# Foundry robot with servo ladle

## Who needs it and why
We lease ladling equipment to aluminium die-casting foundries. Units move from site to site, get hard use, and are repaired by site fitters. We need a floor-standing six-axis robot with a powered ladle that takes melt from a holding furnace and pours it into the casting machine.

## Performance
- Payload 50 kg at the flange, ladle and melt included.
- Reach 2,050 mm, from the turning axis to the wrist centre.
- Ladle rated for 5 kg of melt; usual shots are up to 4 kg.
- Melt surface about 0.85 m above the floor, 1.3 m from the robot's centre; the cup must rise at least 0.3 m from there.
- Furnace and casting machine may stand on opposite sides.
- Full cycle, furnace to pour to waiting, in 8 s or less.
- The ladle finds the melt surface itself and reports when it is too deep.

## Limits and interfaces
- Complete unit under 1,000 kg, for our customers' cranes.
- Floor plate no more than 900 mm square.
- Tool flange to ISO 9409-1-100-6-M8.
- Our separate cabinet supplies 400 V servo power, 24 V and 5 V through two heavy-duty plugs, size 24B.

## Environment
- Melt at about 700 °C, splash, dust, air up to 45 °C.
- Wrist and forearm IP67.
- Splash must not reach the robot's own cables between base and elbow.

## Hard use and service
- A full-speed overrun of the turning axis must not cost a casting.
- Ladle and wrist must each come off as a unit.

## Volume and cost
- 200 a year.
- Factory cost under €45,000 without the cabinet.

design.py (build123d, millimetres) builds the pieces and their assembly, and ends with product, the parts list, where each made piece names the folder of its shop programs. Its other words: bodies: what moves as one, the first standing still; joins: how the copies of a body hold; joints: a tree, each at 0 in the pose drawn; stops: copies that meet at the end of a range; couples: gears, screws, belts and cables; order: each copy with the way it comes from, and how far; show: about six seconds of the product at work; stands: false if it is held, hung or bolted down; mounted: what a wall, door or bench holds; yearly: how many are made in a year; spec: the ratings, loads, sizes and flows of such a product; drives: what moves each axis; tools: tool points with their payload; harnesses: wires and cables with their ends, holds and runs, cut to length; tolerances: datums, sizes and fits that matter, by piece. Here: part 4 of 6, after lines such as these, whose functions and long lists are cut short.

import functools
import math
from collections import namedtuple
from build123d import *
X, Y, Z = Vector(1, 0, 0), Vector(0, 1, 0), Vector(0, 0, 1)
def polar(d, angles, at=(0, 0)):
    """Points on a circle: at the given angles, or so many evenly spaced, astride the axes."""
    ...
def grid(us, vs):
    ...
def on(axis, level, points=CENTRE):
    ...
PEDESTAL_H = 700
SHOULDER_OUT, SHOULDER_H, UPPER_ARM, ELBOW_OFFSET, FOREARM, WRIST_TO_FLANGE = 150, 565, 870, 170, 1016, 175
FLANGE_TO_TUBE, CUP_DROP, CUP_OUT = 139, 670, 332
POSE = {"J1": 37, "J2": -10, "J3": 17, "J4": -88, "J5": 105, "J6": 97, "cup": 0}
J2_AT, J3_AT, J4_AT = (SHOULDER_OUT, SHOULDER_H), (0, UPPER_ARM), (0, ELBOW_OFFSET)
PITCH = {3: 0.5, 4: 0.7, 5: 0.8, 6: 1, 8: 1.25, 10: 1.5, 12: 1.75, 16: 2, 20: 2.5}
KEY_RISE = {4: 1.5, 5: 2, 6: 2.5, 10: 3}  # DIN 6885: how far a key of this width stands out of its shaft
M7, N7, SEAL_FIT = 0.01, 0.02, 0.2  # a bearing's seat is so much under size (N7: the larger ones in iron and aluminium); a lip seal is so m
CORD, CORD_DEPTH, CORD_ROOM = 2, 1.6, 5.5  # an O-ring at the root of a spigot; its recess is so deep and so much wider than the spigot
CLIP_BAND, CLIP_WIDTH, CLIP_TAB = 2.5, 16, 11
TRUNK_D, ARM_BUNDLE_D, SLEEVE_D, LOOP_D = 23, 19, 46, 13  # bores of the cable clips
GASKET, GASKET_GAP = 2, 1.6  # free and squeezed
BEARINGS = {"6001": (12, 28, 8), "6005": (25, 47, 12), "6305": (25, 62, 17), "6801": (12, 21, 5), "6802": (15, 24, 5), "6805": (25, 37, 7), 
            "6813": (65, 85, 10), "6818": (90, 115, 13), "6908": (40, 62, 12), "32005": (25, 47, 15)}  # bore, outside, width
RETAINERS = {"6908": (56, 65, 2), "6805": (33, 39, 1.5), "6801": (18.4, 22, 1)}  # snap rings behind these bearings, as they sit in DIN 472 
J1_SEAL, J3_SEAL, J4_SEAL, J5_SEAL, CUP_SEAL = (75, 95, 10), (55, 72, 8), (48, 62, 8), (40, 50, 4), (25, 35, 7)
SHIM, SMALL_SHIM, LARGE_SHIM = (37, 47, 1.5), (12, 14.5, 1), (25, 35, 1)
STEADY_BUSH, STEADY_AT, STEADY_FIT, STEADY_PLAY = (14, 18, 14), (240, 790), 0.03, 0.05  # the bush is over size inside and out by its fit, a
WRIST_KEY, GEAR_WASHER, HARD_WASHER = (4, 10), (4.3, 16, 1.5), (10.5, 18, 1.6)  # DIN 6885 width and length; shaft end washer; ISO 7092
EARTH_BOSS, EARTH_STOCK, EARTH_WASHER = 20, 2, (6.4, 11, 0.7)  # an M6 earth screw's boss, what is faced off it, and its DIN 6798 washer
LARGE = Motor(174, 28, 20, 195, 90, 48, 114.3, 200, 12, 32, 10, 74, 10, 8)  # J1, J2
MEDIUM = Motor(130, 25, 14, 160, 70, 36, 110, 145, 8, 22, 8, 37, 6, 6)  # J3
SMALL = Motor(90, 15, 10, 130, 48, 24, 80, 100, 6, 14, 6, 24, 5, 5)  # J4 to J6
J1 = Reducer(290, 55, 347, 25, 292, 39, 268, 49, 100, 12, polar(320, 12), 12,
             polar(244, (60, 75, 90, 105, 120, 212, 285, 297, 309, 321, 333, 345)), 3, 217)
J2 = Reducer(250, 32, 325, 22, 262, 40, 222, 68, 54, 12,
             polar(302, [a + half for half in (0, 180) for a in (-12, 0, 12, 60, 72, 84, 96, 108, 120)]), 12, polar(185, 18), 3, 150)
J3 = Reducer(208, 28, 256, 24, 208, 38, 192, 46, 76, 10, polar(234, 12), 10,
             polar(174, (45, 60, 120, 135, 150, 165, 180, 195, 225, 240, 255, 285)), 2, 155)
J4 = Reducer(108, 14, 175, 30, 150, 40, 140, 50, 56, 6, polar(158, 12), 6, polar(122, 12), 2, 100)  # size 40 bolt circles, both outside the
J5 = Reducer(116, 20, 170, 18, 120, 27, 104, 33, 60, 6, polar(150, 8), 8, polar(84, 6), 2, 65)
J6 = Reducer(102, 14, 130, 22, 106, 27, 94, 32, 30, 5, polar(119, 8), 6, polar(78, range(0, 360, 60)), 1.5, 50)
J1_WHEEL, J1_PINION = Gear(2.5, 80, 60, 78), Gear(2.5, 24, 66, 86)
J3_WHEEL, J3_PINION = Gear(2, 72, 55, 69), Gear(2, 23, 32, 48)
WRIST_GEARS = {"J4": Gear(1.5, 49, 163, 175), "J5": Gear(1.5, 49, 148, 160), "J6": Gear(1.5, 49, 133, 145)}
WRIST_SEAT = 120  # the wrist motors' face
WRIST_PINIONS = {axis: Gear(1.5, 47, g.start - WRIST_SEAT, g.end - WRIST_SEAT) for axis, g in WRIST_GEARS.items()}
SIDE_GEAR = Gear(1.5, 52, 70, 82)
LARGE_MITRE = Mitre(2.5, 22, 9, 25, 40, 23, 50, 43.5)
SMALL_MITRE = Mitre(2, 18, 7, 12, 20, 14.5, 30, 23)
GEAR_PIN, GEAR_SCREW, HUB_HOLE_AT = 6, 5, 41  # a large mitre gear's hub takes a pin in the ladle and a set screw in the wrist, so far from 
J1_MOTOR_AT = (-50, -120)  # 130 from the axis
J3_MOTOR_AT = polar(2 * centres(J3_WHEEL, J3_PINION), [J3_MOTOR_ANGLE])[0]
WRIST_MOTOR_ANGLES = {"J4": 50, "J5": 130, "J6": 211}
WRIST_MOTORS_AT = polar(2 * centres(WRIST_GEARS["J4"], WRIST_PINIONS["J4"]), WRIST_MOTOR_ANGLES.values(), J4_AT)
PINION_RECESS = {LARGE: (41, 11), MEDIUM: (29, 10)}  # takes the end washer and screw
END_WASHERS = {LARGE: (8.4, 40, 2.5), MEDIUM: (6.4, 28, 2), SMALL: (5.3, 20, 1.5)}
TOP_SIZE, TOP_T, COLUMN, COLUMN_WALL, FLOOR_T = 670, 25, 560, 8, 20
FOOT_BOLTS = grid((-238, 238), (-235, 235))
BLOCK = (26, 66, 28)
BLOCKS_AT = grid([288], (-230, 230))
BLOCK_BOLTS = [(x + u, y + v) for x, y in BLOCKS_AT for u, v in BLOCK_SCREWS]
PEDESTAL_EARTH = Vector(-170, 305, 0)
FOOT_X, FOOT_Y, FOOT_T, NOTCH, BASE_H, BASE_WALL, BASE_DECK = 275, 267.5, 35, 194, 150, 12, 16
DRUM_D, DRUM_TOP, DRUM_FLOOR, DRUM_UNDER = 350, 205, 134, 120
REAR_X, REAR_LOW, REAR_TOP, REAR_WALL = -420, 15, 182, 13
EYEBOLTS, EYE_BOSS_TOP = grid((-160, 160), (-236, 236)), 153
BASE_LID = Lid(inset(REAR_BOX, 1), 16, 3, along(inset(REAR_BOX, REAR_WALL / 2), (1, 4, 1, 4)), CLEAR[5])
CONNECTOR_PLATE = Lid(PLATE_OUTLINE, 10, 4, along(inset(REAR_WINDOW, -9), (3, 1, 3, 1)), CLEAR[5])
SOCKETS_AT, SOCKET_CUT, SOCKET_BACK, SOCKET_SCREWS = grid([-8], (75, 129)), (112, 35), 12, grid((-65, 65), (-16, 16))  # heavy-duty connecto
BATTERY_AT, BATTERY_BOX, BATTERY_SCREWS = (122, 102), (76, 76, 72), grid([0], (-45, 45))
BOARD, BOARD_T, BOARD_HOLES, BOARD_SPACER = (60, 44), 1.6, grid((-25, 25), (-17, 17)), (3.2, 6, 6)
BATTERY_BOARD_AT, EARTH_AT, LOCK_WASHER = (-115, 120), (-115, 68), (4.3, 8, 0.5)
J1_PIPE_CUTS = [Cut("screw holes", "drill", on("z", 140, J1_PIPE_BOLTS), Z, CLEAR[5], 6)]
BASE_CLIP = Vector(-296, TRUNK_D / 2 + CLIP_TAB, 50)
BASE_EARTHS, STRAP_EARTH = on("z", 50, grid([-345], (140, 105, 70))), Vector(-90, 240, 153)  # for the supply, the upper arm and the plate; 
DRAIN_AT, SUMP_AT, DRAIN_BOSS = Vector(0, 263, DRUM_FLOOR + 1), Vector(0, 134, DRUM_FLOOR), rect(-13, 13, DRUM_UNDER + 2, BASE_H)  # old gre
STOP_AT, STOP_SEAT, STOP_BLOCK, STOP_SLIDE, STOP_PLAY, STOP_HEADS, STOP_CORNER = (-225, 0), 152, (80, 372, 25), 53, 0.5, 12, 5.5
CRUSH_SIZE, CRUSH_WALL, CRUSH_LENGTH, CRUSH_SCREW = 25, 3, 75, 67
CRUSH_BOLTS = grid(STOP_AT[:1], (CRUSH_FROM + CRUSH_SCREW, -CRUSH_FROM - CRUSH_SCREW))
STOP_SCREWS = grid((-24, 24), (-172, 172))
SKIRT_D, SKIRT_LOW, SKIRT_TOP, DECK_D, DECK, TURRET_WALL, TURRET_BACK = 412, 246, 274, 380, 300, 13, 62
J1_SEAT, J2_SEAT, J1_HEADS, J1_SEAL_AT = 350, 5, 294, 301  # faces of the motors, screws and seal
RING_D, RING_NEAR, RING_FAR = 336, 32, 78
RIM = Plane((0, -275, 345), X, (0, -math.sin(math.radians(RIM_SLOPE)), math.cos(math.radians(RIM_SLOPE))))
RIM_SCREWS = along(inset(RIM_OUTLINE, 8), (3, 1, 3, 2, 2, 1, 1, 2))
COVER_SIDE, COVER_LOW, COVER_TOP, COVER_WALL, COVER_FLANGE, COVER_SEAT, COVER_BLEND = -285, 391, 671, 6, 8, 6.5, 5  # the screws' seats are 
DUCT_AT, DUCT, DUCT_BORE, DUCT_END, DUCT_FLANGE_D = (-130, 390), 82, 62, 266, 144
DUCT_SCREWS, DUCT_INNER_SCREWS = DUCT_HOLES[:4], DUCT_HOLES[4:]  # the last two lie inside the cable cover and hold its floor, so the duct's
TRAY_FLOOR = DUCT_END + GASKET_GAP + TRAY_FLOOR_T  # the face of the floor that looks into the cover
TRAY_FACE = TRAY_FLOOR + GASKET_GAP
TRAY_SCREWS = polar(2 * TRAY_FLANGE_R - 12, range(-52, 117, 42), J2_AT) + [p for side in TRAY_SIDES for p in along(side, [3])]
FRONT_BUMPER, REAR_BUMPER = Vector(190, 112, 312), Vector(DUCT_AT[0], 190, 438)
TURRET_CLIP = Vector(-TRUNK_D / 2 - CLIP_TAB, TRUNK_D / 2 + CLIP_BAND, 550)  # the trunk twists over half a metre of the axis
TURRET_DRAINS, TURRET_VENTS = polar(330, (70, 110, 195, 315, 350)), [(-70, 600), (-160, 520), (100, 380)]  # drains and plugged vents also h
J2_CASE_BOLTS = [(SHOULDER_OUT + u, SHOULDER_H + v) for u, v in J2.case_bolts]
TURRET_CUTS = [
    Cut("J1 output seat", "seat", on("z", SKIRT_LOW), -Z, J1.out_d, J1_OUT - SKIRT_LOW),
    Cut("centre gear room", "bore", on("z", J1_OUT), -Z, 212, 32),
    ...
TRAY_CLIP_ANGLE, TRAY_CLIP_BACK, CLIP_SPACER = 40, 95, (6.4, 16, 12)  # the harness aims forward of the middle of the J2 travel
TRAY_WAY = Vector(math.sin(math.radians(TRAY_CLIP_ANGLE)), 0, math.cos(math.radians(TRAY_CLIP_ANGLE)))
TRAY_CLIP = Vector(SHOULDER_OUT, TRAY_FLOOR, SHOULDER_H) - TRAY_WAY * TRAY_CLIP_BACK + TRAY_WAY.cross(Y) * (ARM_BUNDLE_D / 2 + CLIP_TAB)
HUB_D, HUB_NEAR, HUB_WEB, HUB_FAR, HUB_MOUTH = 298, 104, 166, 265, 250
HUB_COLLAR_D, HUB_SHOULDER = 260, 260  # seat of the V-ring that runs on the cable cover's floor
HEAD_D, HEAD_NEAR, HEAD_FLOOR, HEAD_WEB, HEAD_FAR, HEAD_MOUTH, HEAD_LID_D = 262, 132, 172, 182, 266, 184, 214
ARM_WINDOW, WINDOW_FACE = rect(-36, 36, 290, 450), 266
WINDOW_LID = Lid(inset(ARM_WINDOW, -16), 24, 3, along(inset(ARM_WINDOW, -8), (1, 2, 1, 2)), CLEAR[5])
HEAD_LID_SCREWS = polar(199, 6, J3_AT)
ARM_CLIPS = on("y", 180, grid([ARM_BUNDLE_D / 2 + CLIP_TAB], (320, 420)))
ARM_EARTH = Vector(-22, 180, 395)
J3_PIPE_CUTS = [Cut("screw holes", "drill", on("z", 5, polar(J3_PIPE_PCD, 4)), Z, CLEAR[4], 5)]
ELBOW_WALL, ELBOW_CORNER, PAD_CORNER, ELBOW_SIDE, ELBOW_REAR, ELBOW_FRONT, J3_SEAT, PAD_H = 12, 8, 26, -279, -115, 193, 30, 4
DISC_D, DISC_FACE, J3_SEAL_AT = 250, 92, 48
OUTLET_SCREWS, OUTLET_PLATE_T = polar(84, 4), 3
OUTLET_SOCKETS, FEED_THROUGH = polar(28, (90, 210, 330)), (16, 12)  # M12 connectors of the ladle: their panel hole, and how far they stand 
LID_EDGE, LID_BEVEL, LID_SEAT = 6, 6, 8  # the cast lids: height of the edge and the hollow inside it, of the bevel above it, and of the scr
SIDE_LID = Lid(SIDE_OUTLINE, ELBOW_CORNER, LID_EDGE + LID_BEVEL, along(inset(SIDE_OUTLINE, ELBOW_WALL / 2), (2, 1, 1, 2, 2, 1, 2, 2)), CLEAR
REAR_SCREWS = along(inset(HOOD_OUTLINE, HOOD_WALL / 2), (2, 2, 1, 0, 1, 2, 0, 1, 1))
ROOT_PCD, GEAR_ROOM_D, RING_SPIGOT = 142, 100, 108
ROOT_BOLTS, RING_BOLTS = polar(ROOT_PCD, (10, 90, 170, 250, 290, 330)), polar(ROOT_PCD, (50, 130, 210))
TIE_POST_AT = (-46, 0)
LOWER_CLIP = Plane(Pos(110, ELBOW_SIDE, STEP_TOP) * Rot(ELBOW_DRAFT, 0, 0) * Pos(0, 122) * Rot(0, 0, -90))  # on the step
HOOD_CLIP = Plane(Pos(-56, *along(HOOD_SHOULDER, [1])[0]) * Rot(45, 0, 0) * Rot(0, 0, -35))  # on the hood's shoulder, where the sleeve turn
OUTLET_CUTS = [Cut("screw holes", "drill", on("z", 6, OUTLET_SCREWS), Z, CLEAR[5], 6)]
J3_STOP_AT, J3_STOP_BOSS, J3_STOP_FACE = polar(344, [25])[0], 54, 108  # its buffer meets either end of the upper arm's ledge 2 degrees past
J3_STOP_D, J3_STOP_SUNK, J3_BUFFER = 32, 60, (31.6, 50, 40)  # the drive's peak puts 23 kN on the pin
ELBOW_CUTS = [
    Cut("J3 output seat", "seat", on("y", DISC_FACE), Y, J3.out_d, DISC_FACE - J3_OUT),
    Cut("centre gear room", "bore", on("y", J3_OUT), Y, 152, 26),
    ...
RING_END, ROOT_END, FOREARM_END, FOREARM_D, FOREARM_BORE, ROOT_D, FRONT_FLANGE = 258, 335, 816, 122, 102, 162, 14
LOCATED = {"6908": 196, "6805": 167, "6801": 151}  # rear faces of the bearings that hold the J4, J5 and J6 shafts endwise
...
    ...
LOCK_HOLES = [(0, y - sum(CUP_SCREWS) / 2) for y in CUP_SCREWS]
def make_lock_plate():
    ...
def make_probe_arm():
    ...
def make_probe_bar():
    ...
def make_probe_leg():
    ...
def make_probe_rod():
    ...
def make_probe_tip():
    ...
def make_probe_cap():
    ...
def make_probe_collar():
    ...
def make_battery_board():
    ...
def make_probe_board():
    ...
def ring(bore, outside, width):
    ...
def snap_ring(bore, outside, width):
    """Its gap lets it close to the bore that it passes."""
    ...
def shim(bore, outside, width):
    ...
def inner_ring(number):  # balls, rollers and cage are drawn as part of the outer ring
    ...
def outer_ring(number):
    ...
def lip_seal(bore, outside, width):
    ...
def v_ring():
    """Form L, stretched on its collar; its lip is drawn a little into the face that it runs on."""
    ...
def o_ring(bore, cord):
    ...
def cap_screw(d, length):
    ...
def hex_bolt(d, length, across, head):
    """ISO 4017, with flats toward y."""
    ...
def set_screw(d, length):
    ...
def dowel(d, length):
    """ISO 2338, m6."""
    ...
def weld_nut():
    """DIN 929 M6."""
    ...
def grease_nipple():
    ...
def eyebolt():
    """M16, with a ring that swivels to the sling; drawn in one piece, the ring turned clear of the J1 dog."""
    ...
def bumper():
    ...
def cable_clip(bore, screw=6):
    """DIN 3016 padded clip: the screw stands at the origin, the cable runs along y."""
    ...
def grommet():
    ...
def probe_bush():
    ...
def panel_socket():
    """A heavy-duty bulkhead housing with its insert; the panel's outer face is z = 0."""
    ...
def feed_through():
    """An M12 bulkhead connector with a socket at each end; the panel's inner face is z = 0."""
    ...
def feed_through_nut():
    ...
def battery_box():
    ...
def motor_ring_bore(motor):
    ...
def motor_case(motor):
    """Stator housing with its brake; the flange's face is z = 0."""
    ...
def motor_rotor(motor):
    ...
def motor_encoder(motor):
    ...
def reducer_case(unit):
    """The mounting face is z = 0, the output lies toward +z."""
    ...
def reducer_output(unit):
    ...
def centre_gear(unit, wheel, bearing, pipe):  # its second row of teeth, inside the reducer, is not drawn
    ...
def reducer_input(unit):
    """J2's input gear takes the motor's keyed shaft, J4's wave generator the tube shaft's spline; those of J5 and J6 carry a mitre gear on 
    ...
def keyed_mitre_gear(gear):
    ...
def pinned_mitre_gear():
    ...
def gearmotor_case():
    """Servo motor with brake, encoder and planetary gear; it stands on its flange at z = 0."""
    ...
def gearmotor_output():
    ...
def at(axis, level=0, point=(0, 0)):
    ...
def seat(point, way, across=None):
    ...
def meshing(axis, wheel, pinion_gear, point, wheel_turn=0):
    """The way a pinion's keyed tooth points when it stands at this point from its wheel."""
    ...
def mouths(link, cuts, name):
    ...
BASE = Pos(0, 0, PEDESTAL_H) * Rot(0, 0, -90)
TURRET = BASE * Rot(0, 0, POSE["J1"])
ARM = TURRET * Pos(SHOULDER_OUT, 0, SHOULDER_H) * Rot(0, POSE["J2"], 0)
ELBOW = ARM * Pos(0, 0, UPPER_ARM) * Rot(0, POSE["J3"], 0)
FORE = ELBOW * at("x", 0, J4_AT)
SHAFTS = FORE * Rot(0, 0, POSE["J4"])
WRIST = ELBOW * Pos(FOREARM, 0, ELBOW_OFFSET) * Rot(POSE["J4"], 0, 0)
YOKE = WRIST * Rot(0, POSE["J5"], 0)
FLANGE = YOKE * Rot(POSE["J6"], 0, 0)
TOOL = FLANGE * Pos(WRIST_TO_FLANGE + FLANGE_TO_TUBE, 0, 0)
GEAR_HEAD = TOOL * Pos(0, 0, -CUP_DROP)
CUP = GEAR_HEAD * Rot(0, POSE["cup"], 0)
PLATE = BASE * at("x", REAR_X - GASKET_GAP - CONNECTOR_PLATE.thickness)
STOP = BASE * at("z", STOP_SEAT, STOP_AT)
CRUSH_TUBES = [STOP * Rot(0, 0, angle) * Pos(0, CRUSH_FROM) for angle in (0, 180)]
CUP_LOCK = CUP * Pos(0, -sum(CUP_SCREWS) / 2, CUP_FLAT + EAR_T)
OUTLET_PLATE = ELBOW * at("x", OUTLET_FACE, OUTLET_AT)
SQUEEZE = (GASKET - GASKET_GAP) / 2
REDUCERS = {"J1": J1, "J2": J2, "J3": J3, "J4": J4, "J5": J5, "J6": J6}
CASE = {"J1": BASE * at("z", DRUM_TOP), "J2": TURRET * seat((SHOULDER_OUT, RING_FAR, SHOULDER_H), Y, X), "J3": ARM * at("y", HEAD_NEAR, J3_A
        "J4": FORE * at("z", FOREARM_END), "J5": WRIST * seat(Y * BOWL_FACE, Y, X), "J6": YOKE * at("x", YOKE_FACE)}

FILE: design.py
OUTPUT = {"J1": TURRET * at("z", DRUM_TOP), "J2": ARM * seat(Y * RING_FAR, Y, X), "J3": ELBOW * at("y", HEAD_NEAR),
          "J4": WRIST * at("x", FOREARM_END - FOREARM), "J5": YOKE * seat(Y * BOWL_FACE, Y, X), "J6": FLANGE * at("x", YOKE_FACE)}
MOTORS = {  # size, link, middle of the flange, way of the shaft, of the sockets and of the key
    "J1": (LARGE, TURRET, on("z", J1_SEAT, [J1_MOTOR_AT])[0], -Z, -X, meshing("z", J1_WHEEL, J1_PINION, J1_MOTOR_AT)),
    "J2": (LARGE, TURRET, on("y", J2_SEAT, [J2_AT])[0], Y, -Z, X),
    "J3": (MEDIUM, ELBOW, on("y", J3_SEAT, [J3_MOTOR_AT])[0], Y, Z, meshing("y", J3_WHEEL, J3_PINION, J3_MOTOR_AT)),
    **{axis: (SMALL, ELBOW, Vector(WRIST_SEAT, y, z), X, Y, meshing("x", WRIST_GEARS[axis], WRIST_PINIONS[axis], (y, z - ELBOW_OFFSET), POSE["J4"]))
       for axis, (y, z) in zip(WRIST_MOTOR_ANGLES, WRIST_MOTORS_AT)}}
STATOR = {axis: link * seat(point, way, sockets) for axis, (_, link, point, way, sockets, _) in MOTORS.items()}
ROTOR = {axis: link * seat(point, way, key) for axis, (_, link, point, way, _, key) in MOTORS.items()}
PINIONS = {"J1": J1_PINION, "J3": J3_PINION, **WRIST_PINIONS}
PINION_END = {axis: ROTOR[axis] * at("z", gear.end - PINION_RECESS.get(MOTORS[axis][0], (0, 0))[1]) for axis, gear in PINIONS.items()}
SHOULDER_AXES, WRIST_AXES = ("J1", "J2"), tuple(WRIST_GEARS)
CARTRIDGES = [YOKE * at("y", 0, (x, 0)) for x in (0, LAY)]
LARGE_MITRES = [WRIST * seat(Vector(), -X, Y), WRIST * seat(Vector(), Y, -X) * Rot(0, 0, 180 / LARGE_MITRE.teeth)]
LADLE_MITRES = [GEAR_HEAD * seat(Vector(), Z, -Y), GEAR_HEAD * seat(Vector(), -Y, Z) * Rot(0, 0, 180 / LARGE_MITRE.teeth)]
CROSS_TURN = 180 + 180 / SMALL_MITRE.teeth + POSE["J5"]
LAY_TURN = 180 / SIDE_GEAR.teeth - CROSS_TURN
CROSS_SHAFTS = [place * Rot(0, 0, angle) for place, angle in zip(CARTRIDGES, (CROSS_TURN, LAY_TURN))]
SMALL_MITRES = [LARGE_MITRES[0], *CROSS_SHAFTS, YOKE * seat(X * LAY, X, -Y) * Rot(0, 0, 180 / SMALL_MITRE.teeth - LAY_TURN)]
J6_TRAIN = ("J6 shaft", "cross shaft", "lay shaft", "J6 input")
GEAR_ENDS = [*[(body, place * seat(Z * SMALL_MITRE.front, -Z)) for body, place in zip(J6_TRAIN, SMALL_MITRES)],
             *[(body, place * at("z", SIDE_GEAR.end)) for body, place in zip(J6_TRAIN[1:], CROSS_SHAFTS)], ("J6 shaft", SHAFTS * seat(Z * WRIST_GEARS["J6"].start, -Z))]
SMALL_SHIMS = [*[(body, place * at("z", SMALL_MITRE.back)) for body, place in zip(J6_TRAIN, SMALL_MITRES)],
               *[(body, place * at("z", SIDE_GEAR.start - SMALL_SHIM[2])) for body, place in zip(J6_TRAIN[1:], CROSS_SHAFTS)]]
WRIST_KEYS = [(body, place * Pos(gear.bore / 2, 0, middle)) for body, place, gear, keys in (
    ("J5 shaft", SHAFTS, LARGE_MITRE, J5_KEYS), ("J6 shaft", SHAFTS, SMALL_MITRE, J6_KEYS),
    *[(body, place, SMALL_MITRE, CROSS_KEYS) for body, place in zip(J6_TRAIN[1:], CROSS_SHAFTS)],
    ("J5 input", LARGE_MITRES[1], LARGE_MITRE, [LARGE_MITRE.key_at]), ("J6 input", SMALL_MITRES[3], SMALL_MITRE, [SMALL_MITRE.key_at])) for middle in keys]
GEAR_SCREWS = [place * seat((LARGE_MITRE.bore / 2 + KEY_RISE[WRIST_KEY[0]] + GEAR_SCREW, 0, HUB_HOLE_AT), X) for place in LARGE_MITRES]
TRUNK_CLIPS = [BASE * seat(BASE_CLIP, Z, -Y), TURRET * seat(TURRET_CLIP, -Y, X)]
BUNDLE_CLIPS = [TURRET * seat(TRAY_CLIP + Y * CLIP_SPACER[2], Y, Y.cross(TRAY_WAY)), *[ARM * seat(p, Y, -X) for p in ARM_CLIPS]]
CLIP_POST_H = CLIP_POST.outer[0][2]
CLIP_POSTS = [TOOL * at("z", BOX_TOP, ROOF_CLIP_AT), WRIST * seat(WRIST_POST, -Y, X)]
SLEEVE_CLIPS = [ELBOW * LOWER_CLIP.location, ELBOW * HOOD_CLIP.location, FORE * seat(*on("x", FORE_CLIP_SEAT, [FORE_CLIP_AT]), X, Z),
                TOOL * seat(*on("x", BOX_BACK, [BACK_CLIP_AT]), -X, -Z), CLIP_POSTS[0] * at("z", CLIP_POST_H) * Rot(0, 0, ROOF_CLIP_TURN),
                TOOL * seat(*on("y", BOX_HALF, [SIDE_CLIP_AT]), Y, X)]
WRIST_LID_SCREWS = [YOKE * at("y", SIDE_FACE - GASKET_GAP - WRIST_LID_T, p) for p in SIDE_SCREWS]
LOOP_CLIPS = [CLIP_POSTS[1] * at("z", CLIP_POST_H) * Rot(0, 0, WRIST_CLIP_TURN), WRIST_LID_SCREWS.pop(YOKE_CLIP_SCREW)]
EARTHS = {  # each lead leaves its screw along x
    **{name: BASE * seat(p, Z, way) for name, p, way in zip(("supply earth", "arm bond", "plate bond"), BASE_EARTHS, ((-1, -1, 0), (-1, -1, 0), -Y))},
    "pedestal bond": BASE * seat(STRAP_EARTH, Z, Y), "pedestal earth": BASE * seat(PEDESTAL_EARTH, Z, X), "arm earth": ARM * seat(ARM_EARTH, Y, -Z)}
NECKS = [TOOL * seat(Z * BOX_LOW, -Z, X), GEAR_HEAD * at("z", HEAD_HALF)]
HEAD_SIDES = [GEAR_HEAD * seat(Vector(), Y, X), GEAR_HEAD * at("y")]
PROBES = [TOOL * at("z", rise, p) for p, rise in zip(PROBES_AT, PROBE_RISES)]
BUSHES = [TOOL * seat((x, y, PROBE_Z + side * PROBE_BAR / 2), Z * side, (1, -1, 0)) for side in (1, -1) for x, y in PROBES_AT]
COLLARS = [place * at("z", BUSH[3]) for place in BUSHES]
BOARDS = [PLATE * at("z", CONNECTOR_PLATE.thickness + BOARD_SPACER[2], BATTERY_BOARD_AT), TOOL * at("z", BOX_FLOOR + BOARD_SPACER[2], PROBE_BOARD_AT)]
GREASED = {  # gear room: body, places of its nipple and of its plug
    **{room: (body, *mouths(link, cuts, f"{room} grease ports")) for body, link, cuts, rooms in (
        ("turret", TURRET, TURRET_CUTS, ("J1", "J2")), ("elbow", ELBOW, ELBOW_CUTS, ("J3", "gear case")), ("elbow", FORE, FOREARM_CUTS, ["J4"]),
        ("wrist", WRIST, WRIST_CUTS, ["J5"]), ("yoke", YOKE, YOKE_CUTS, ("side case", "J6"))) for room in rooms},
    "gear head": ("ladle", *mouths(HEAD_SIDES[0], HEAD_CAP_CUTS, "grease port"), *mouths(GEAR_HEAD, GEAR_HEAD_CUTS, "drain"))}  # it takes PFPE grease for 250 C
TERMINAL_T = 0.8
PROBE_LEADS = (["PROBE"], ["0V", "RETURN"], ["SENSE", "FEED"])  # the ring terminals on each rod; a watched loop runs through the last two


def heads(link, points, way):
    return [link * seat(p, way) for p in points]


def motor_screws(*axes):
    return [place for axis in axes for place in heads(STATOR[axis], on("z", -MOTORS[axis][0].flange, polar(MOTORS[axis][0].pcd, 4)), -Z)]


def end_screws(*axes):
    return [PINION_END[axis] * at("z", END_WASHERS[MOTORS[axis][0]][2]) for axis in axes]


def clip_screws(*clips):
    return [place * at("z", CLIP_BAND - 0.5) for place in clips]


def earth_screws(*names):
    return [EARTHS[name] * at("z", TERMINAL_T + EARTH_WASHER[2]) for name in names]


def case_screws(axis):
    return heads(CASE[axis], on("z", REDUCERS[axis].flange, REDUCERS[axis].case_bolts), Z)


# Every screw but the terminals and the cup's bolts is set in thread-locking sealant, and the seams of outlet, drive box and gear head in liquid gasket, of grades for the heat; neither is drawn
SCREWS = {  # what they hold: thread, length, body, places of the heads
    "blocks": (8, 30, "frame", heads(BASE, on("z", BLOCK[2] - 9, BLOCK_BOLTS), Z)),
    "foot": (20, 60, "frame", heads(BASE, on("z", FOOT_T + 3, FOOT_BOLTS), Z)),
    "base lid": (5, 16, "frame", heads(BASE, on("z", REAR_TOP + GASKET_GAP + BASE_LID.thickness, BASE_LID.screws), Z)),
    "connector plate": (5, 12, "frame", heads(PLATE, on("z", 0, CONNECTOR_PLATE.screws), -Z)),
    "sockets": (4, 8, "frame", heads(PLATE, on("z", -4, PLATE_M4), -Z)),
    "earth": (4, 6, "frame", heads(PLATE, on("z", CONNECTOR_PLATE.thickness + TERMINAL_T + LOCK_WASHER[2], [EARTH_AT]), Z)),
    "base earths": (6, 12, "frame", earth_screws(*list(EARTHS)[:-1])),
    "battery board": (3, 12, "frame", heads(BOARDS[0], on("z", BOARD_T, BOARD_HOLES), Z)),
    "base clip": (6, 12, "frame", clip_screws(TRUNK_CLIPS[0])),
    "stop": (12, 30, "frame", heads(STOP, on("z", STOP_HEADS, STOP_SCREWS), Z)),
    "crush tubes": (5, 12, "frame", heads(BASE, on("z", STOP_SEAT + CRUSH_WALL, CRUSH_BOLTS), Z)),
    "J1 pipe": (5, 12, "frame", heads(BASE, J1_PIPE_CUTS[0].points, Z)),
    "J1 case": (12, 45, "frame", case_screws("J1")),
    "J1 output": (12, 60, "turret", heads(TURRET, on("z", J1_HEADS, J1.out_bolts), Z)),
    "J1 motor": (12, 35, "turret", motor_screws("J1")),
    "J1 pinion": (8, 20, "J1 rotor", end_screws("J1")),
    "J2 motor": (12, 35, "turret", motor_screws("J2")),
    "J2 case": (12, 65, "turret", heads(TURRET, on("y", RING_NEAR + 2, J2_CASE_BOLTS), -Y)),
    "turret clip": (6, 12, "turret", clip_screws(TRUNK_CLIPS[1])),
    "cover floor": (6, 16, "turret", heads(TURRET, on("y", TRAY_FLOOR, DUCT_INNER_SCREWS), Y)),
    "cover clip": (6, 20, "turret", clip_screws(BUNDLE_CLIPS[0])),
    "shoulder cover": (6, 20, "turret", heads(TURRET, on(RIM, GASKET_GAP + COVER_SEAT, RIM_SCREWS), RIM.z_dir)),
    "cable cover": (6, 30, "turret", heads(TURRET, on("y", TRAY_FACE + COVER_SEAT, DUCT_SCREWS), Y)),
    "cover rim": (5, 12, "turret", heads(TURRET, on("y", TRAY_FACE + COVER_SEAT, TRAY_SCREWS), Y)),
    "J2 output": (12, 40, "upper arm", heads(ARM, on("y", HUB_WEB, J2.out_bolts), Y)),
    "arm clips": (6, 12, "upper arm", clip_screws(*BUNDLE_CLIPS[1:])),
    "arm earth": (6, 12, "upper arm", earth_screws("arm earth")),
    "arm lids": (5, 16, "upper arm", heads(ARM * Pos(0, GASKET_GAP + WINDOW_LID.thickness, 0), on("y", WINDOW_FACE, WINDOW_LID.screws) + on("y", HEAD_FAR, HEAD_LID_SCREWS), Y)),
    "J3 pipe": (4, 10, "upper arm", heads(ARM * at("y", HEAD_FLOOR, J3_AT), J3_PIPE_CUTS[0].points, Z)),
    "J3 case": (10, 40, "upper arm", case_screws("J3")),
    "J3 output": (10, 70, "elbow", heads(ELBOW, on("y", J3_SEAT - HARD_WASHER[2], J3.out_bolts), -Y)),
    "J3 motor": (8, 30, "elbow", motor_screws("J3")),
    "J3 pinion": (6, 16, "J3 rotor", end_screws("J3")),
    "wrist motors": (6, 20, "elbow", motor_screws(*WRIST_AXES)),
    **{f"{axis} pinion": (5, length, f"{axis} rotor", end_screws(axis)) for axis, length in zip(WRIST_AXES, (40, 25, 12))},
    "side lid": (5, 20, "elbow", heads(ELBOW, on("y", ELBOW_SIDE - GASKET_GAP - LID_SEAT, SIDE_LID.screws), -Y)),
    "rear lid": (5, 20, "elbow", heads(ELBOW, on("x", ELBOW_REAR - GASKET_GAP - LID_SEAT, REAR_SCREWS), -X)),
    "outlet": (5, 20, "elbow", heads(OUTLET_PLATE * at("z", OUTLET_PLATE_T), OUTLET_CUTS[0].points, Z)),
    "elbow clips": (6, 12, "elbow", clip_screws(*SLEEVE_CLIPS[:3])),
    "forearm": (10, 160, "elbow", heads(FORE, on("z", ROOT_END + HARD_WASHER[2], ROOT_BOLTS), Z)),

    "ring": (10, 90, "elbow", heads(FORE, on("z", ROOT_END + HARD_WASHER[2], RING_BOLTS), Z)),
    "J4 case": (6, 30, "elbow", heads(CASE["J4"], on("z", -FRONT_FLANGE, J4.case_bolts), -Z)),
    "J4 output": (6, 20, "wrist", heads(WRIST, on("x", WRIST_FLANGE, J4.out_bolts), X)),
    "J5 case": (6, 30, "wrist", case_screws("J5")),
    "J5 output": (8, 35, "yoke", heads(YOKE * seat(Vector(), Y, X), WRIST_CAP_CUTS[0].points, Z)),
    "wrist lid": (5, 16, "yoke", WRIST_LID_SCREWS),
    "wrist clip": (5, 50, "wrist", clip_screws(LOOP_CLIPS[0])),
    "yoke clip": (5, 16, "yoke", clip_screws(LOOP_CLIPS[1])),
    "J6 case": (5, 30, "yoke", case_screws("J6")),
    **{f"gear end {k + 1}": (4, 10, body, [place * at("z", GEAR_WASHER[2])]) for k, (body, place) in enumerate(GEAR_ENDS)},
    "J6 output": (6, 20, "ladle", heads(FLANGE, on("x", WRIST_TO_FLANGE - 7, J6.out_bolts), X)),
    "adapter": (8, 40, "ladle", heads(FLANGE * at("x", WRIST_TO_FLANGE), ADAPTER_CUTS[1].points, Z)),
    "mount plate": (8, 25, "ladle", heads(TOOL, on("x", BOX_BACK - 9, ADAPTER_BOLTS), X)),
    "ladle": (8, 35, "ladle", heads(TOOL, on("x", BOX_BACK - MOUNT_T, MOUNT_BOLTS), -X)),
    "gusset backs": (6, 30, "ladle", heads(TOOL, on("x", BOX_BACK + 7, grid(KNEES_AT, KNEE_BACK)), -X)),
    "gusset feet": (6, 25, "ladle", heads(TOOL, on("z", BOX_LOW, grid(KNEE_FOOT, KNEES_AT)), -Z)),
    "box floor": (8, 25, "ladle", heads(TOOL, on("z", BOX_LOW, FLOOR_SCREWS), -Z)),
    "box top": (6, 20, "ladle", heads(TOOL, on("z", BOX_TOP, ROOF_SCREWS), Z)),
    "box wrap": (4, 10, "ladle", [p for side in (-1, 1) for p in heads(TOOL, on("y", side * BOX_HALF, BOX_LID.screws), Y * side)]),
    "back clip": (6, 12, "ladle", clip_screws(SLEEVE_CLIPS[3])),
    "box clip": (6, 50, "ladle", clip_screws(SLEEVE_CLIPS[4])),
    "side clip": (6, 10, "ladle", clip_screws(SLEEVE_CLIPS[5])),
    "probe board": (3, 12, "ladle", heads(BOARDS[1], on("z", BOARD_T, BOARD_HOLES), Z)),
    "gear motor": (5, 16, "ladle", heads(TOOL, on("z", BOX_FLOOR + GEARMOTOR[1], GEARMOTOR_BOLTS), Z)),
    **{f"{end} neck": (6, 35, "ladle", heads(place, on("z", NECK_HEADS, NECK_BOLTS), Z)) for end, place in zip(("upper", "lower"), NECKS)},
    **{f"{end} flange": (8, 20, "ladle", heads(place, on("z", NECK_H + 10 + washer, TUBE_BOLTS), Z)) for end, place, washer in zip(("upper", "lower"), NECKS, (0, SAFETY_WASHER[2]))},
    **{side: (6, 20, "ladle", heads(place, CAP_HOLES.points, Z)) for side, place in zip(("head cap", "head nose"), HEAD_SIDES)},
    "head lid": (6, 12, "ladle", heads(GEAR_HEAD, on("z", -HEAD_HALF, HEAD_LID.screws), -Z)),
    "terminals": (4, 8, "ladle", [place * at("z", PROBE_TOP + PROBE_CAP.outer[0][2] + TERMINAL_T * len(nets)) for place, nets in zip(PROBES, PROBE_LEADS)])}
HOT = ("lower neck", "lower flange", "head cap", "head nose", "head lid")  # zinc would embrittle these, so they are bare


def screws(d, length, hot=False):
    return [place * cap_screw(d, length) for held, (size, long, _, places) in SCREWS.items() if (size, long, held in HOT) == (d, length, hot) for place in places]


def case_ring(axis):
    unit = REDUCERS[axis]
    return CASE[axis] * at("z", 0.4 * unit.cord) * o_ring(unit.pilot + 3, unit.cord)


def output_ring(axis):
    unit = REDUCERS[axis]
    return OUTPUT[axis] * at("z", unit.out - 0.4 * unit.cord) * o_ring(unit.out_ring, unit.cord)


def retainer(number):
    return FORE * at("z", LOCATED[number] - RETAINERS[number][2]) * snap_ring(*RETAINERS[number])


def placed(piece, places):
    return [place * piece for place in places]


BEARINGS_AT = {
    "6818": [TURRET * at("z", DRUM_TOP + J1_WHEEL.end + 3)], "6813": [OUTPUT["J3"] * at("z", J3_WHEEL.end + 3)],
    "6908": [FORE * at("z", LOCATED["6908"])], "6805": [FORE * at("z", LOCATED["6805"])], "6305": [FORE * at("z", J5_STUB.outer[-2][1])],
    "6801": [FORE * at("z", z) for z in (LOCATED["6801"], J6_STUB.outer[-1][1])], "6802": [FORE * at("z", J6_STUB.outer[2][1])],
    "6808": [place * at("z", shoulder - BEARINGS["6808"][2]) for place, shoulder in ((CARTRIDGES[0], -SIDE_FLOOR), (FORE, J5_STUB.outer[0][2]))],
    "6001": [place * at("z", SLEEVE.inner[k][1]) for place in CARTRIDGES for k in (0, -1)],
    "6005": [place * at("z", NECK.inner[-1][1] + gap) for place, gap in zip(NECKS, (FLOAT, SHIM[2]))],
    "32005": [HEAD_SIDES[0] * at("z", HEAD_CAP.inner[0][1]), HEAD_SIDES[1] * at("z", LARGE_MITRE.back)]}

if __name__ == "__main__":
    assembly = Compound(children=[
        BASE * at("z", -PEDESTAL_H) * make_pedestal_floor(),  # Pedestal floor-1
        *placed(make_pedestal_wall(), [Rot(0, 0, a) * at("x", COLUMN / 2 - COLUMN_WALL) for a in range(0, 360, 90)]),  # Pedestal wall
        BASE * make_pedestal_top(),  # Pedestal top-1
        *placed(make_locating_block(), [BASE * Pos(*p) for p in BLOCKS_AT]),  # Locating block
        BASE * make_base(),  # Base-1
        *placed(ring(21, 37, 3), [BASE * at("z", FOOT_T, p) for p in FOOT_BOLTS]),  # Foot washer
        *placed(eyebolt(), [BASE * at("z", EYE_BOSS_TOP, p) * Rot(0, 0, math.copysign(35, -p[0] * p[1])) for p in EYEBOLTS]),  # Eyebolt
        STOP * make_stop_block(),  # Stop block-1
        STOP * make_stop_pin(),  # Stop pin-1
        *placed(make_crush_tube(), CRUSH_TUBES),  # Crush tube
        BASE * seat(DRAIN_AT, Y) * set_screw(12, 12),  # Drain plug-1
        *placed(ring(*EARTH_WASHER), [place * at("z", TERMINAL_T) for place in EARTHS.values()]),  # Bond washer
        BASE * at("z", REAR_TOP - SQUEEZE) * make_base_gasket(),  # Base gasket-1
        BASE * at("z", REAR_TOP + GASKET_GAP) * make_base_lid(),  # Base lid-1
        PLATE * at("z", CONNECTOR_PLATE.thickness - SQUEEZE) * make_connector_gasket(),  # Connector gasket-1
        PLATE * make_connector_plate(),  # Connector plate-1
        PLATE * seat(SOCKETS_AT[1], -Z, X) * panel_socket(),  # Power socket-1
        PLATE * seat(SOCKETS_AT[0], -Z, X) * panel_socket(),  # Signal socket-1
        PLATE * seat(BATTERY_AT, -Z, X) * battery_box(),  # Battery box-1
        PLATE * at("z", CONNECTOR_PLATE.thickness + TERMINAL_T, EARTH_AT) * ring(*LOCK_WASHER),  # Earth lock washer-1
        BOARDS[0] * make_battery_board(),  # Battery board-1
        BOARDS[1] * make_probe_board(),  # Probe board-1
        *placed(ring(*BOARD_SPACER), [place * at("z", -BOARD_SPACER[2], p) for place in BOARDS for p in BOARD_HOLES]),  # Board spacer
        BASE * make_j1_pipe(),  # J1 cable pipe-1
        BASE * at("z", DRUM_FLOOR - CORD_DEPTH / 2) * o_ring(J1_SEAL[0], CORD),  # J1 pipe O-ring-1
        CASE["J1"] * reducer_case(J1),  # J1 reducer case-1
        OUTPUT["J1"] * reducer_output(J1),  # J1 reducer output-1
        OUTPUT["J1"] * centre_gear(J1, J1_WHEEL, "6818", J1_SEAL[0]),  # J1 reducer input-1
        TURRET * make_turret(),  # Turret-1
        TURRET * seat(Z * (J1_SEAL_AT + J1_SEAL[2]), -Z) * lip_seal(*J1_SEAL),  # J1 lip seal-1
        TURRET * at(RIM, -SQUEEZE) * make_shoulder_gasket(),  # Shoulder gasket-1
        TURRET * at(RIM, GASKET_GAP) * make_shoulder_cover(),  # Shoulder cover-1
        TURRET * at("y", DUCT_END + GASKET - SQUEEZE) * make_duct_gasket(),  # Duct gasket-1
        TURRET * at("y", TRAY_FLOOR) * make_cover_floor(),  # Cover floor-1
        TURRET * seat(TRAY_CLIP, Y) * ring(*CLIP_SPACER),  # Clip spacer-1
        TURRET * at("y", TRAY_FACE + SQUEEZE) * make_cover_gasket(),  # Cover gasket-1
        TURRET * make_cable_cover(),  # Cable cover-1
        *placed(bumper(), [TURRET * seat(FRONT_BUMPER, X), TURRET * seat(REAR_BUMPER, Z)]),  # Bumper
        *placed(set_screw(10, 12), heads(TURRET, on("y", TURRET_BACK, TURRET_VENTS), Y)),  # Vent plug
        *placed(motor_case(LARGE), [STATOR[axis] for axis in SHOULDER_AXES]),  # Shoulder motor
        *placed(motor_rotor(LARGE), [ROTOR[axis] for axis in SHOULDER_AXES]),  # Shoulder motor rotor
        *placed(motor_encoder(LARGE), [STATOR[axis] for axis in SHOULDER_AXES]),  # Shoulder motor encoder
        *placed(o_ring(motor_ring_bore(LARGE), 2), [STATOR[axis] * at("z", -0.8) for axis in SHOULDER_AXES]),  # Shoulder motor O-ring
        ROTOR["J1"] * make_j1_pinion(),  # J1 pinion-1
        PINION_END["J1"] * ring(*END_WASHERS[LARGE]),  # Shoulder motor washer-1
        CASE["J2"] * reducer_case(J2),  # J2 reducer case-1
        OUTPUT["J2"] * reducer_output(J2),  # J2 reducer output-1
        CASE["J2"] * reducer_input(J2),  # J2 reducer input-1
        ARM * make_upper_arm(),  # Upper arm-1
        ARM * seat(Y * HUB_SHOULDER, Y) * v_ring(),  # Hub seal-1
        ARM * at("y", WINDOW_FACE + GASKET - SQUEEZE) * make_window_gasket(),  # Window gasket-1
        ARM * at("y", WINDOW_FACE + GASKET_GAP + WINDOW_LID.thickness) * make_window_lid(),  # Window lid-1
        ARM * at("y", HEAD_FAR + GASKET - SQUEEZE, J3_AT) * make_arm_gasket(),  # Arm gasket-1
        ARM * at("y", HEAD_FAR + GASKET_GAP + WINDOW_LID.thickness, J3_AT) * make_arm_lid(),  # Arm lid-1
        ARM * at("y", HEAD_FLOOR, J3_AT) * make_j3_pipe(),  # J3 cable pipe-1
        ARM * at("y", HEAD_FLOOR + CORD_DEPTH / 2, J3_AT) * o_ring(J3_SEAL[0], CORD),  # J3 pipe O-ring-1
        CASE["J3"] * reducer_case(J3),  # J3 reducer case-1
        OUTPUT["J3"] * reducer_output(J3),  # J3 reducer output-1
        OUTPUT["J3"] * centre_gear(J3, J3_WHEEL, "6813", J3_SEAL[0]),  # J3 reducer input-1
        ELBOW * make_elbow_housing(),  # Elbow housing-1
        ELBOW * seat(*on("y", J3_STOP_FACE, [J3_STOP_AT]), Y) * make_elbow_stop_pin(),  # Elbow stop pin-1
        ELBOW * at("y", J3_STOP_FACE + J3_BUFFER[2], J3_STOP_AT) * ring(*J3_BUFFER),  # Elbow buffer-1
        *placed(ring(*HARD_WASHER), heads(FORE, on("z", ROOT_END, RING_BOLTS + ROOT_BOLTS), Z) + heads(ELBOW, on("y", J3_SEAT, J3.out_bolts), -Y)),  # Hard washer
        ELBOW * seat(Y * (J3_SEAL_AT - J3_SEAL[2]), Y) * lip_seal(*J3_SEAL),  # J3 lip seal-1
        STATOR["J3"] * motor_case(MEDIUM),  # Elbow motor-1
        ROTOR["J3"] * motor_rotor(MEDIUM),  # Elbow motor rotor-1
        STATOR["J3"] * motor_encoder(MEDIUM),  # Elbow motor encoder-1
        STATOR["J3"] * at("z", -0.8) * o_ring(motor_ring_bore(MEDIUM), 2),  # Elbow motor O-ring-1
        ROTOR["J3"] * make_j3_pinion(),  # J3 pinion-1
        PINION_END["J3"] * ring(*END_WASHERS[MEDIUM]),  # Elbow motor washer-1
        ELBOW * at("y", J3_SEAT, TIE_POST_AT) * make_tie_post(),  # Tie post-1
        ELBOW * at("y", ELBOW_SIDE + SQUEEZE) * make_side_gasket(),  # Side gasket-1
        ELBOW * at("y", ELBOW_SIDE - GASKET_GAP) * make_side_lid(),  # Side lid-1
        ELBOW * seat(X * (ELBOW_REAR + SQUEEZE), -X, -Y) * make_rear_gasket(),  # Rear gasket-1
        ELBOW * seat(X * (ELBOW_REAR - GASKET_GAP), -X, -Y) * make_rear_lid(),  # Rear lid-1
        OUTLET_PLATE * make_outlet_plate(),  # Outlet plate-1
        *placed(feed_through(), [OUTLET_PLATE * Pos(*p) for p in OUTLET_SOCKETS]),  # Outlet socket
        *placed(feed_through_nut(), [OUTLET_PLATE * at("z", OUTLET_PLATE_T, p) for p in OUTLET_SOCKETS]),  # Socket nut
        OUTLET_PLATE * at("z", OUTLET_PLATE_T) * make_cable_outlet(),  # Cable outlet-1
        *placed(motor_case(SMALL), [STATOR[axis] for axis in WRIST_AXES]),  # Wrist motor
        *placed(motor_rotor(SMALL), [ROTOR[axis] for axis in WRIST_AXES]),  # Wrist motor rotor
        *placed(motor_encoder(SMALL), [STATOR[axis] for axis in WRIST_AXES]),  # Wrist motor encoder
        *placed(o_ring(motor_ring_bore(SMALL), 2), [STATOR[axis] * at("z", -0.8) for axis in WRIST_AXES]),  # Wrist motor O-ring
        *placed(ring(*END_WASHERS[SMALL]), [PINION_END[axis] for axis in WRIST_AXES]),  # Wrist motor washer
        ROTOR["J4"] * make_j4_pinion(),  # J4 pinion-1
        ROTOR["J5"] * make_j5_pinion(),  # J5 pinion-1
        ROTOR["J6"] * make_j6_pinion(),  # J6 pinion-1
        SHAFTS * make_j4_gear(),  # J4 gear-1
        SHAFTS * make_j5_gear(),  # J5 gear-1
        SHAFTS * make_j6_gear(),  # J6 gear-1
        SHAFTS * make_j4_shaft(),  # J4 shaft-1
        SHAFTS * make_j5_shaft(),  # J5 shaft-1
        SHAFTS * make_j6_shaft(),  # J6 shaft-1
        SHAFTS * make_j5_stub_shaft(),  # J5 stub shaft-1
        SHAFTS * make_j6_stub_shaft(),  # J6 stub shaft-1
        SHAFTS * at("z", WRIST_GEARS["J6"].end) * shim(*J6_SPACER),  # J6 spacer-1
        retainer("6908"),  # J4 retaining ring-1
        retainer("6805"),  # J5 retaining ring-1
        retainer("6801"),  # J6 retaining ring-1
        *placed(ring(STEADY_BUSH[0] + STEADY_FIT, STEADY_BUSH[1] + STEADY_FIT, STEADY_BUSH[2]), [FORE * at("z", z) for z in STEADY_AT]),  # Steady bush
        FORE * make_bearing_ring(),  # Bearing ring-1
        FORE * at("z", ELBOW_FRONT - CORD_DEPTH / 2) * o_ring(GEAR_ROOM_D, CORD),  # Gear room O-ring-1
        FORE * at("z", RING_END + CORD_DEPTH / 2) * o_ring(RING_SPIGOT, CORD),  # Forearm O-ring-1
        *placed(lip_seal(*J4_SEAL), [FORE * seat(Z * BEARING_RING.inner[2][2], -Z), FORE * at("z", FOREARM_WEB[2] - J4_SEAL[2])]),  # J4 lip seal
        FORE * make_forearm(),  # Forearm-1
        CASE["J4"] * reducer_case(J4),  # J4 reducer case-1
        OUTPUT["J4"] * reducer_output(J4),  # J4 reducer output-1
        OUTPUT["J4"] * reducer_input(J4),  # J4 reducer input-1
        WRIST * make_wrist_housing(),  # Wrist housing-1
        WRIST * at("x") * make_wrist_spacer(),  # Wrist spacer-1
        *placed(keyed_mitre_gear(LARGE_MITRE), LARGE_MITRES),  # Large mitre gear
        *placed(keyed_mitre_gear(SMALL_MITRE), SMALL_MITRES),  # Small mitre gear
        *placed(parallel_key(0, *WRIST_KEY), [place for _, place in WRIST_KEYS]),  # Wrist key
        *placed(set_screw(GEAR_SCREW, GEAR_SCREW), GEAR_SCREWS),  # Gear screw
        *placed(ring(*GEAR_WASHER), [place for _, place in GEAR_ENDS]),  # Gear washer
        *placed(shim(*SMALL_SHIM), [place for _, place in SMALL_SHIMS]),  # Small shim
        *placed(shim(*LARGE_SHIM), [place * at("z", LARGE_MITRE.back) for place in LARGE_MITRES]),  # Large shim
        CASE["J5"] * reducer_case(J5),  # J5 reducer case-1
        OUTPUT["J5"] * reducer_output(J5),  # J5 reducer output-1
        LARGE_MITRES[1] * at("z", BOWL_FACE) * reducer_input(J5),  # J5 reducer input-1
        YOKE * make_wrist_yoke(),  # Wrist yoke-1
        YOKE * at("y", J5_SEAL_AT[1]) * lip_seal(SLEEVE_TRACK, *J5_SEAL[1:]),  # J5 lip seal-1
        YOKE * at("y", J5_OUT + CHEEK_T - CORD_DEPTH / 2) * o_ring(J5.hole, CORD),  # Wrist cap O-ring-1
        YOKE * seat(Vector(), Y, X) * make_wrist_cap(),  # Wrist cap-1
        YOKE * at("y", SIDE_FACE + SQUEEZE) * make_wrist_gasket(),  # Wrist gasket-1
        YOKE * at("y", SIDE_FACE - GASKET_GAP) * make_wrist_lid(),  # Wrist lid-1
        *placed(make_bearing_sleeve(), CARTRIDGES),  # Bearing sleeve
        *placed(make_cross_shaft(), CROSS_SHAFTS),  # Cross shaft
        *placed(make_side_gear(), CROSS_SHAFTS),  # Side gear
        CASE["J6"] * reducer_case(J6),  # J6 reducer case-1
        OUTPUT["J6"] * reducer_output(J6),  # J6 reducer output-1
        SMALL_MITRES[3] * at("z", YOKE_FACE - LAY) * reducer_input(J6),  # J6 reducer input-1
        FLANGE * at("x") * make_tool_flange(),  # Tool flange-1
        FLANGE * at("x", WRIST_TO_FLANGE - 8.5, FLANGE_DOWEL[0]) * dowel(8, 28),  # Flange dowel-1
        FLANGE * at("x", WRIST_TO_FLANGE) * make_heat_break(),  # Heat break-1
        FLANGE * at("x", WRIST_TO_FLANGE) * make_adapter(),  # Adapter-1
        TOOL * make_mount_plate(),  # Mount plate-1
        TOOL * at("x", BOX_BACK - 8, MOUNT_DOWEL[0]) * dowel(6, 20),  # Box dowel-1
        TOOL * make_box_back(),  # Box back-1

        *placed(make_box_gusset(), [TOOL * at("y", y) for y in KNEES_AT]),  # Box gusset
        TOOL * make_box_floor(),  # Box floor-1
        TOOL * make_box_top(),  # Box top-1
        TOOL * make_box_wrap(),  # Box wrap-1
        TOOL * at("x", BOX_FRONT) * make_rating_plate(),  # Rating plate-1
        TOOL * at("y", BOX_HALF - WRAP_T, SIDE_CLIP_AT) * weld_nut(),  # Weld nut-1
        TOOL * at("y", WRAP_T - BOX_HALF) * make_box_lid(),  # Box lid-1
        TOOL * at("z", BOX_TOP, GROMMET_AT) * grommet(),  # Grommet-1
        *placed(make_clip_post(), CLIP_POSTS),  # Clip post
        TOOL * at("z", BOX_FLOOR) * gearmotor_case(),  # Cup motor-1
        TOOL * at("z", BOX_FLOOR) * gearmotor_output(),  # Cup motor output-1
        TOOL * make_coupling(),  # Coupling-1
        TOOL * at("y", COUPLING_D / 2, (0, COUPLING_PIN_AT)) * dowel(COUPLING_PIN, COUPLING_D),  # Coupling pin-1
        TOOL * make_ladle_shaft(),  # Ladle shaft-1
        NECKS[1] * make_gear_spacer(),  # Gear spacer-1
        *placed(pinned_mitre_gear(), LADLE_MITRES),  # Ladle mitre gear
        *placed(dowel(GEAR_PIN, LARGE_MITRE.hub), [place * at("x", -LARGE_MITRE.hub / 2, (0, HUB_HOLE_AT)) for place in LADLE_MITRES]),  # Gear pin
        *placed(ring(*SHIM), [HEAD_SIDES[0] * at("z", HEAD_CAP.inner[0][2] - SHIM[2]), NECKS[1] * at("z", NECK.inner[-1][1])]),  # Shim
        NECKS[0] * make_tube_neck(),  # Tube neck-1
        NECKS[1] * make_head_neck(),  # Head neck-1
        *placed(ring(*SAFETY_WASHER), [place * at("z", -SAFETY_WASHER[2]) for place in SCREWS["lower flange"][3]]),  # Safety washer
        *placed(make_tube_flange(), [place * at("z", NECK_H) for place in NECKS]),  # Tube flange
        TOOL * make_ladle_tube(),  # Ladle tube-1
        GEAR_HEAD * make_gear_head(),  # Gear head-1
        GEAR_HEAD * at("z", -HEAD_HALF) * make_head_lid(),  # Head lid-1
        HEAD_SIDES[0] * make_head_cap(),  # Head cap-1
        HEAD_SIDES[1] * make_head_nose(),  # Head nose-1
        HEAD_SIDES[1] * at("z", HEAD_NOSE.inner[-1][1]) * ring(CUP_SEAL[0] + 0.15, CUP_SEAL[1] + SEAL_FIT / 2, CUP_SEAL[2]),  # Cup shaft seal-1
        CUP * at("y") * make_cup_shaft(),  # Cup shaft-1
        CUP * at("y") * make_cup_bracket(),  # Cup bracket-1
        CUP * at("x", -20, (-CUP_PIN_AT, 0)) * dowel(8, 40),  # Cup pin-1
        CUP * Pos(0, -CUP_OUT, 0) * make_cup(),  # Cup-1
        *placed(dowel(*CUP_DOWEL), [CUP * Pos(x, -y, CUP_FLAT - CUP_DOWEL[1] / 2) for x, y in CUP_DOWELS]),  # Cup dowel
        CUP_LOCK * make_lock_plate(),  # Lock plate-1
        *placed(hex_bolt(*CUP_BOLT), [CUP_LOCK * at("z", LOCK_PLATE[1], p) for p in LOCK_HOLES]),  # Cup bolt
        TOOL * make_probe_arm(),  # Probe arm-1
        TOOL * make_probe_bar(),  # Probe bar-1
        TOOL * make_probe_leg(),  # Probe leg-1
        *placed(probe_bush(), BUSHES),  # Probe bush
        *placed(make_probe_collar(), COLLARS),  # Probe collar
        *placed(set_screw(5, 5), [place * seat(COLLAR_CUTS[0].points[0], X) for place in COLLARS]),  # Collar screw
        *placed(make_probe_rod(), PROBES),  # Probe rod
        *placed(make_probe_tip(), [place * at("z", PROBE_END) for place in PROBES]),  # Probe tip
        *placed(make_probe_cap(), [place * at("z", PROBE_TOP) for place in PROBES]),  # Probe cap
        *placed(cable_clip(TRUNK_D), TRUNK_CLIPS),  # Trunk clip
        *placed(cable_clip(ARM_BUNDLE_D), BUNDLE_CLIPS),  # Arm clip
        *placed(cable_clip(SLEEVE_D), SLEEVE_CLIPS),  # Sleeve clip
        *placed(cable_clip(LOOP_D, 5), LOOP_CLIPS),  # Loop clip
        *placed(grease_nipple(), [place for _, place, _ in GREASED.values()]),  # Grease nipple
        *placed(set_screw(6, 8), [place for _, _, place in GREASED.values()]),  # Grease plug
        case_ring("J1"),  # J1 case O-ring-1
        output_ring("J1"),  # J1 output O-ring-1
        case_ring("J2"),  # J2 case O-ring-1
        output_ring("J2"),  # J2 output O-ring-1
        case_ring("J3"),  # J3 case O-ring-1
        output_ring("J3"),  # J3 output O-ring-1
        case_ring("J4"),  # J4 case O-ring-1
        output_ring("J4"),  # J4 output O-ring-1
        case_ring("J5"),  # J5 case O-ring-1
        output_ring("J5"),  # J5 output O-ring-1
        case_ring("J6"),  # J6 case O-ring-1
        output_ring("J6"),  # J6 output O-ring-1
        *placed(inner_ring("6001"), BEARINGS_AT["6001"]),  # Bearing 6001 inner
        *placed(outer_ring("6001"), BEARINGS_AT["6001"]),  # Bearing 6001 outer
        *placed(inner_ring("6005"), BEARINGS_AT["6005"]),  # Bearing 6005 inner
        *placed(outer_ring("6005"), BEARINGS_AT["6005"]),  # Bearing 6005 outer
        *placed(inner_ring("6305"), BEARINGS_AT["6305"]),  # Bearing 6305 inner
        *placed(outer_ring("6305"), BEARINGS_AT["6305"]),  # Bearing 6305 outer
        *placed(inner_ring("6801"), BEARINGS_AT["6801"]),  # Bearing 6801 inner
        *placed(outer_ring("6801"), BEARINGS_AT["6801"]),  # Bearing 6801 outer
        *placed(inner_ring("6802"), BEARINGS_AT["6802"]),  # Bearing 6802 inner
        *placed(outer_ring("6802"), BEARINGS_AT["6802"]),  # Bearing 6802 outer
        *placed(inner_ring("6805"), BEARINGS_AT["6805"]),  # Bearing 6805 inner
        *placed(outer_ring("6805"), BEARINGS_AT["6805"]),  # Bearing 6805 outer
        *placed(inner_ring("6808"), BEARINGS_AT["6808"]),  # Bearing 6808 inner
        *placed(outer_ring("6808"), BEARINGS_AT["6808"]),  # Bearing 6808 outer
        *placed(inner_ring("6813"), BEARINGS_AT["6813"]),  # Bearing 6813 inner
        *placed(outer_ring("6813"), BEARINGS_AT["6813"]),  # Bearing 6813 outer
        *placed(inner_ring("6818"), BEARINGS_AT["6818"]),  # Bearing 6818 inner
        *placed(outer_ring("6818"), BEARINGS_AT["6818"]),  # Bearing 6818 outer
        *placed(inner_ring("6908"), BEARINGS_AT["6908"]),  # Bearing 6908 inner
        *placed(outer_ring("6908"), BEARINGS_AT["6908"]),  # Bearing 6908 outer
        *placed(inner_ring("32005"), BEARINGS_AT["32005"]),  # Bearing 32005 inner
        *placed(outer_ring("32005"), BEARINGS_AT["32005"]),  # Bearing 32005 outer
        *screws(3, 12),  # Screw M3x12
        *screws(4, 6),  # Screw M4x6
        *screws(4, 8),  # Screw M4x8
        *screws(4, 10),  # Screw M4x10
        *screws(5, 12),  # Screw M5x12
        *screws(5, 16),  # Screw M5x16
        *screws(5, 20),  # Screw M5x20
        *screws(5, 25),  # Screw M5x25
        *screws(5, 30),  # Screw M5x30
        *screws(5, 40),  # Screw M5x40
        *screws(5, 50),  # Screw M5x50
        *screws(6, 10),  # Screw M6x10
        *screws(6, 12),  # Screw M6x12
        *screws(6, 16),  # Screw M6x16
        *screws(6, 20),  # Screw M6x20
        *screws(6, 25),  # Screw M6x25
        *screws(6, 30),  # Screw M6x30
        *screws(6, 35),  # Screw M6x35
        *screws(6, 50),  # Screw M6x50
        *screws(8, 20),  # Screw M8x20
        *screws(8, 25),  # Screw M8x25
        *screws(8, 30),  # Screw M8x30
        *screws(8, 35),  # Screw M8x35
        *screws(8, 40),  # Screw M8x40
        *screws(10, 40),  # Screw M10x40
        *screws(10, 70),  # Screw M10x70
        *screws(10, 90),  # Screw M10x90
        *screws(10, 160),  # Screw M10x160
        *screws(12, 30),  # Screw M12x30
        *screws(12, 35),  # Screw M12x35
        *screws(12, 40),  # Screw M12x40
        *screws(12, 45),  # Screw M12x45
        *screws(12, 60),  # Screw M12x60
        *screws(12, 65),  # Screw M12x65
        *screws(20, 60),  # Screw M20x60
        *screws(6, 12, hot=True),  # Bare screw M6x12
        *screws(6, 20, hot=True),  # Bare screw M6x20
        *screws(6, 35, hot=True),  # Bare screw M6x35
        *screws(8, 20, hot=True),  # Bare screw M8x20
    ])


# ---------------------------------------------------------------- parts list
def spot(link, point=(0, 0, 0)):
    return [round(v, 3) for v in (link * Pos(Vector(point))).position]


def heading(link, way):
    return [round(v, 7) for v in (link * Pos(Vector(way).normalized())).position - link.position]


def copies(piece, count):
    return [f"{piece}-{k + 1}" for k in range(count)]


def screw_piece(held):
    return "{} M{}x{}".format("Bare screw" if held in HOT else "Screw", *SCREWS[held][:2])


def screw_names():
    names, used = {}, {}
    for held, (*_, places) in SCREWS.items():
        piece = screw_piece(held)
        first = used.get(piece, 0)
        used[piece] = first + len(places)
        names[held] = copies(piece, used[piece])[first:]
    return names


def thread(d, start, end, male=False):
    return {"male": male, "d": d, "pitch": PITCH[d], "from": list(start), "to": list(end)}


def tapped(d, points, start, end):
    return [thread(d, (x, y, start), (x, y, end)) for x, y in points]
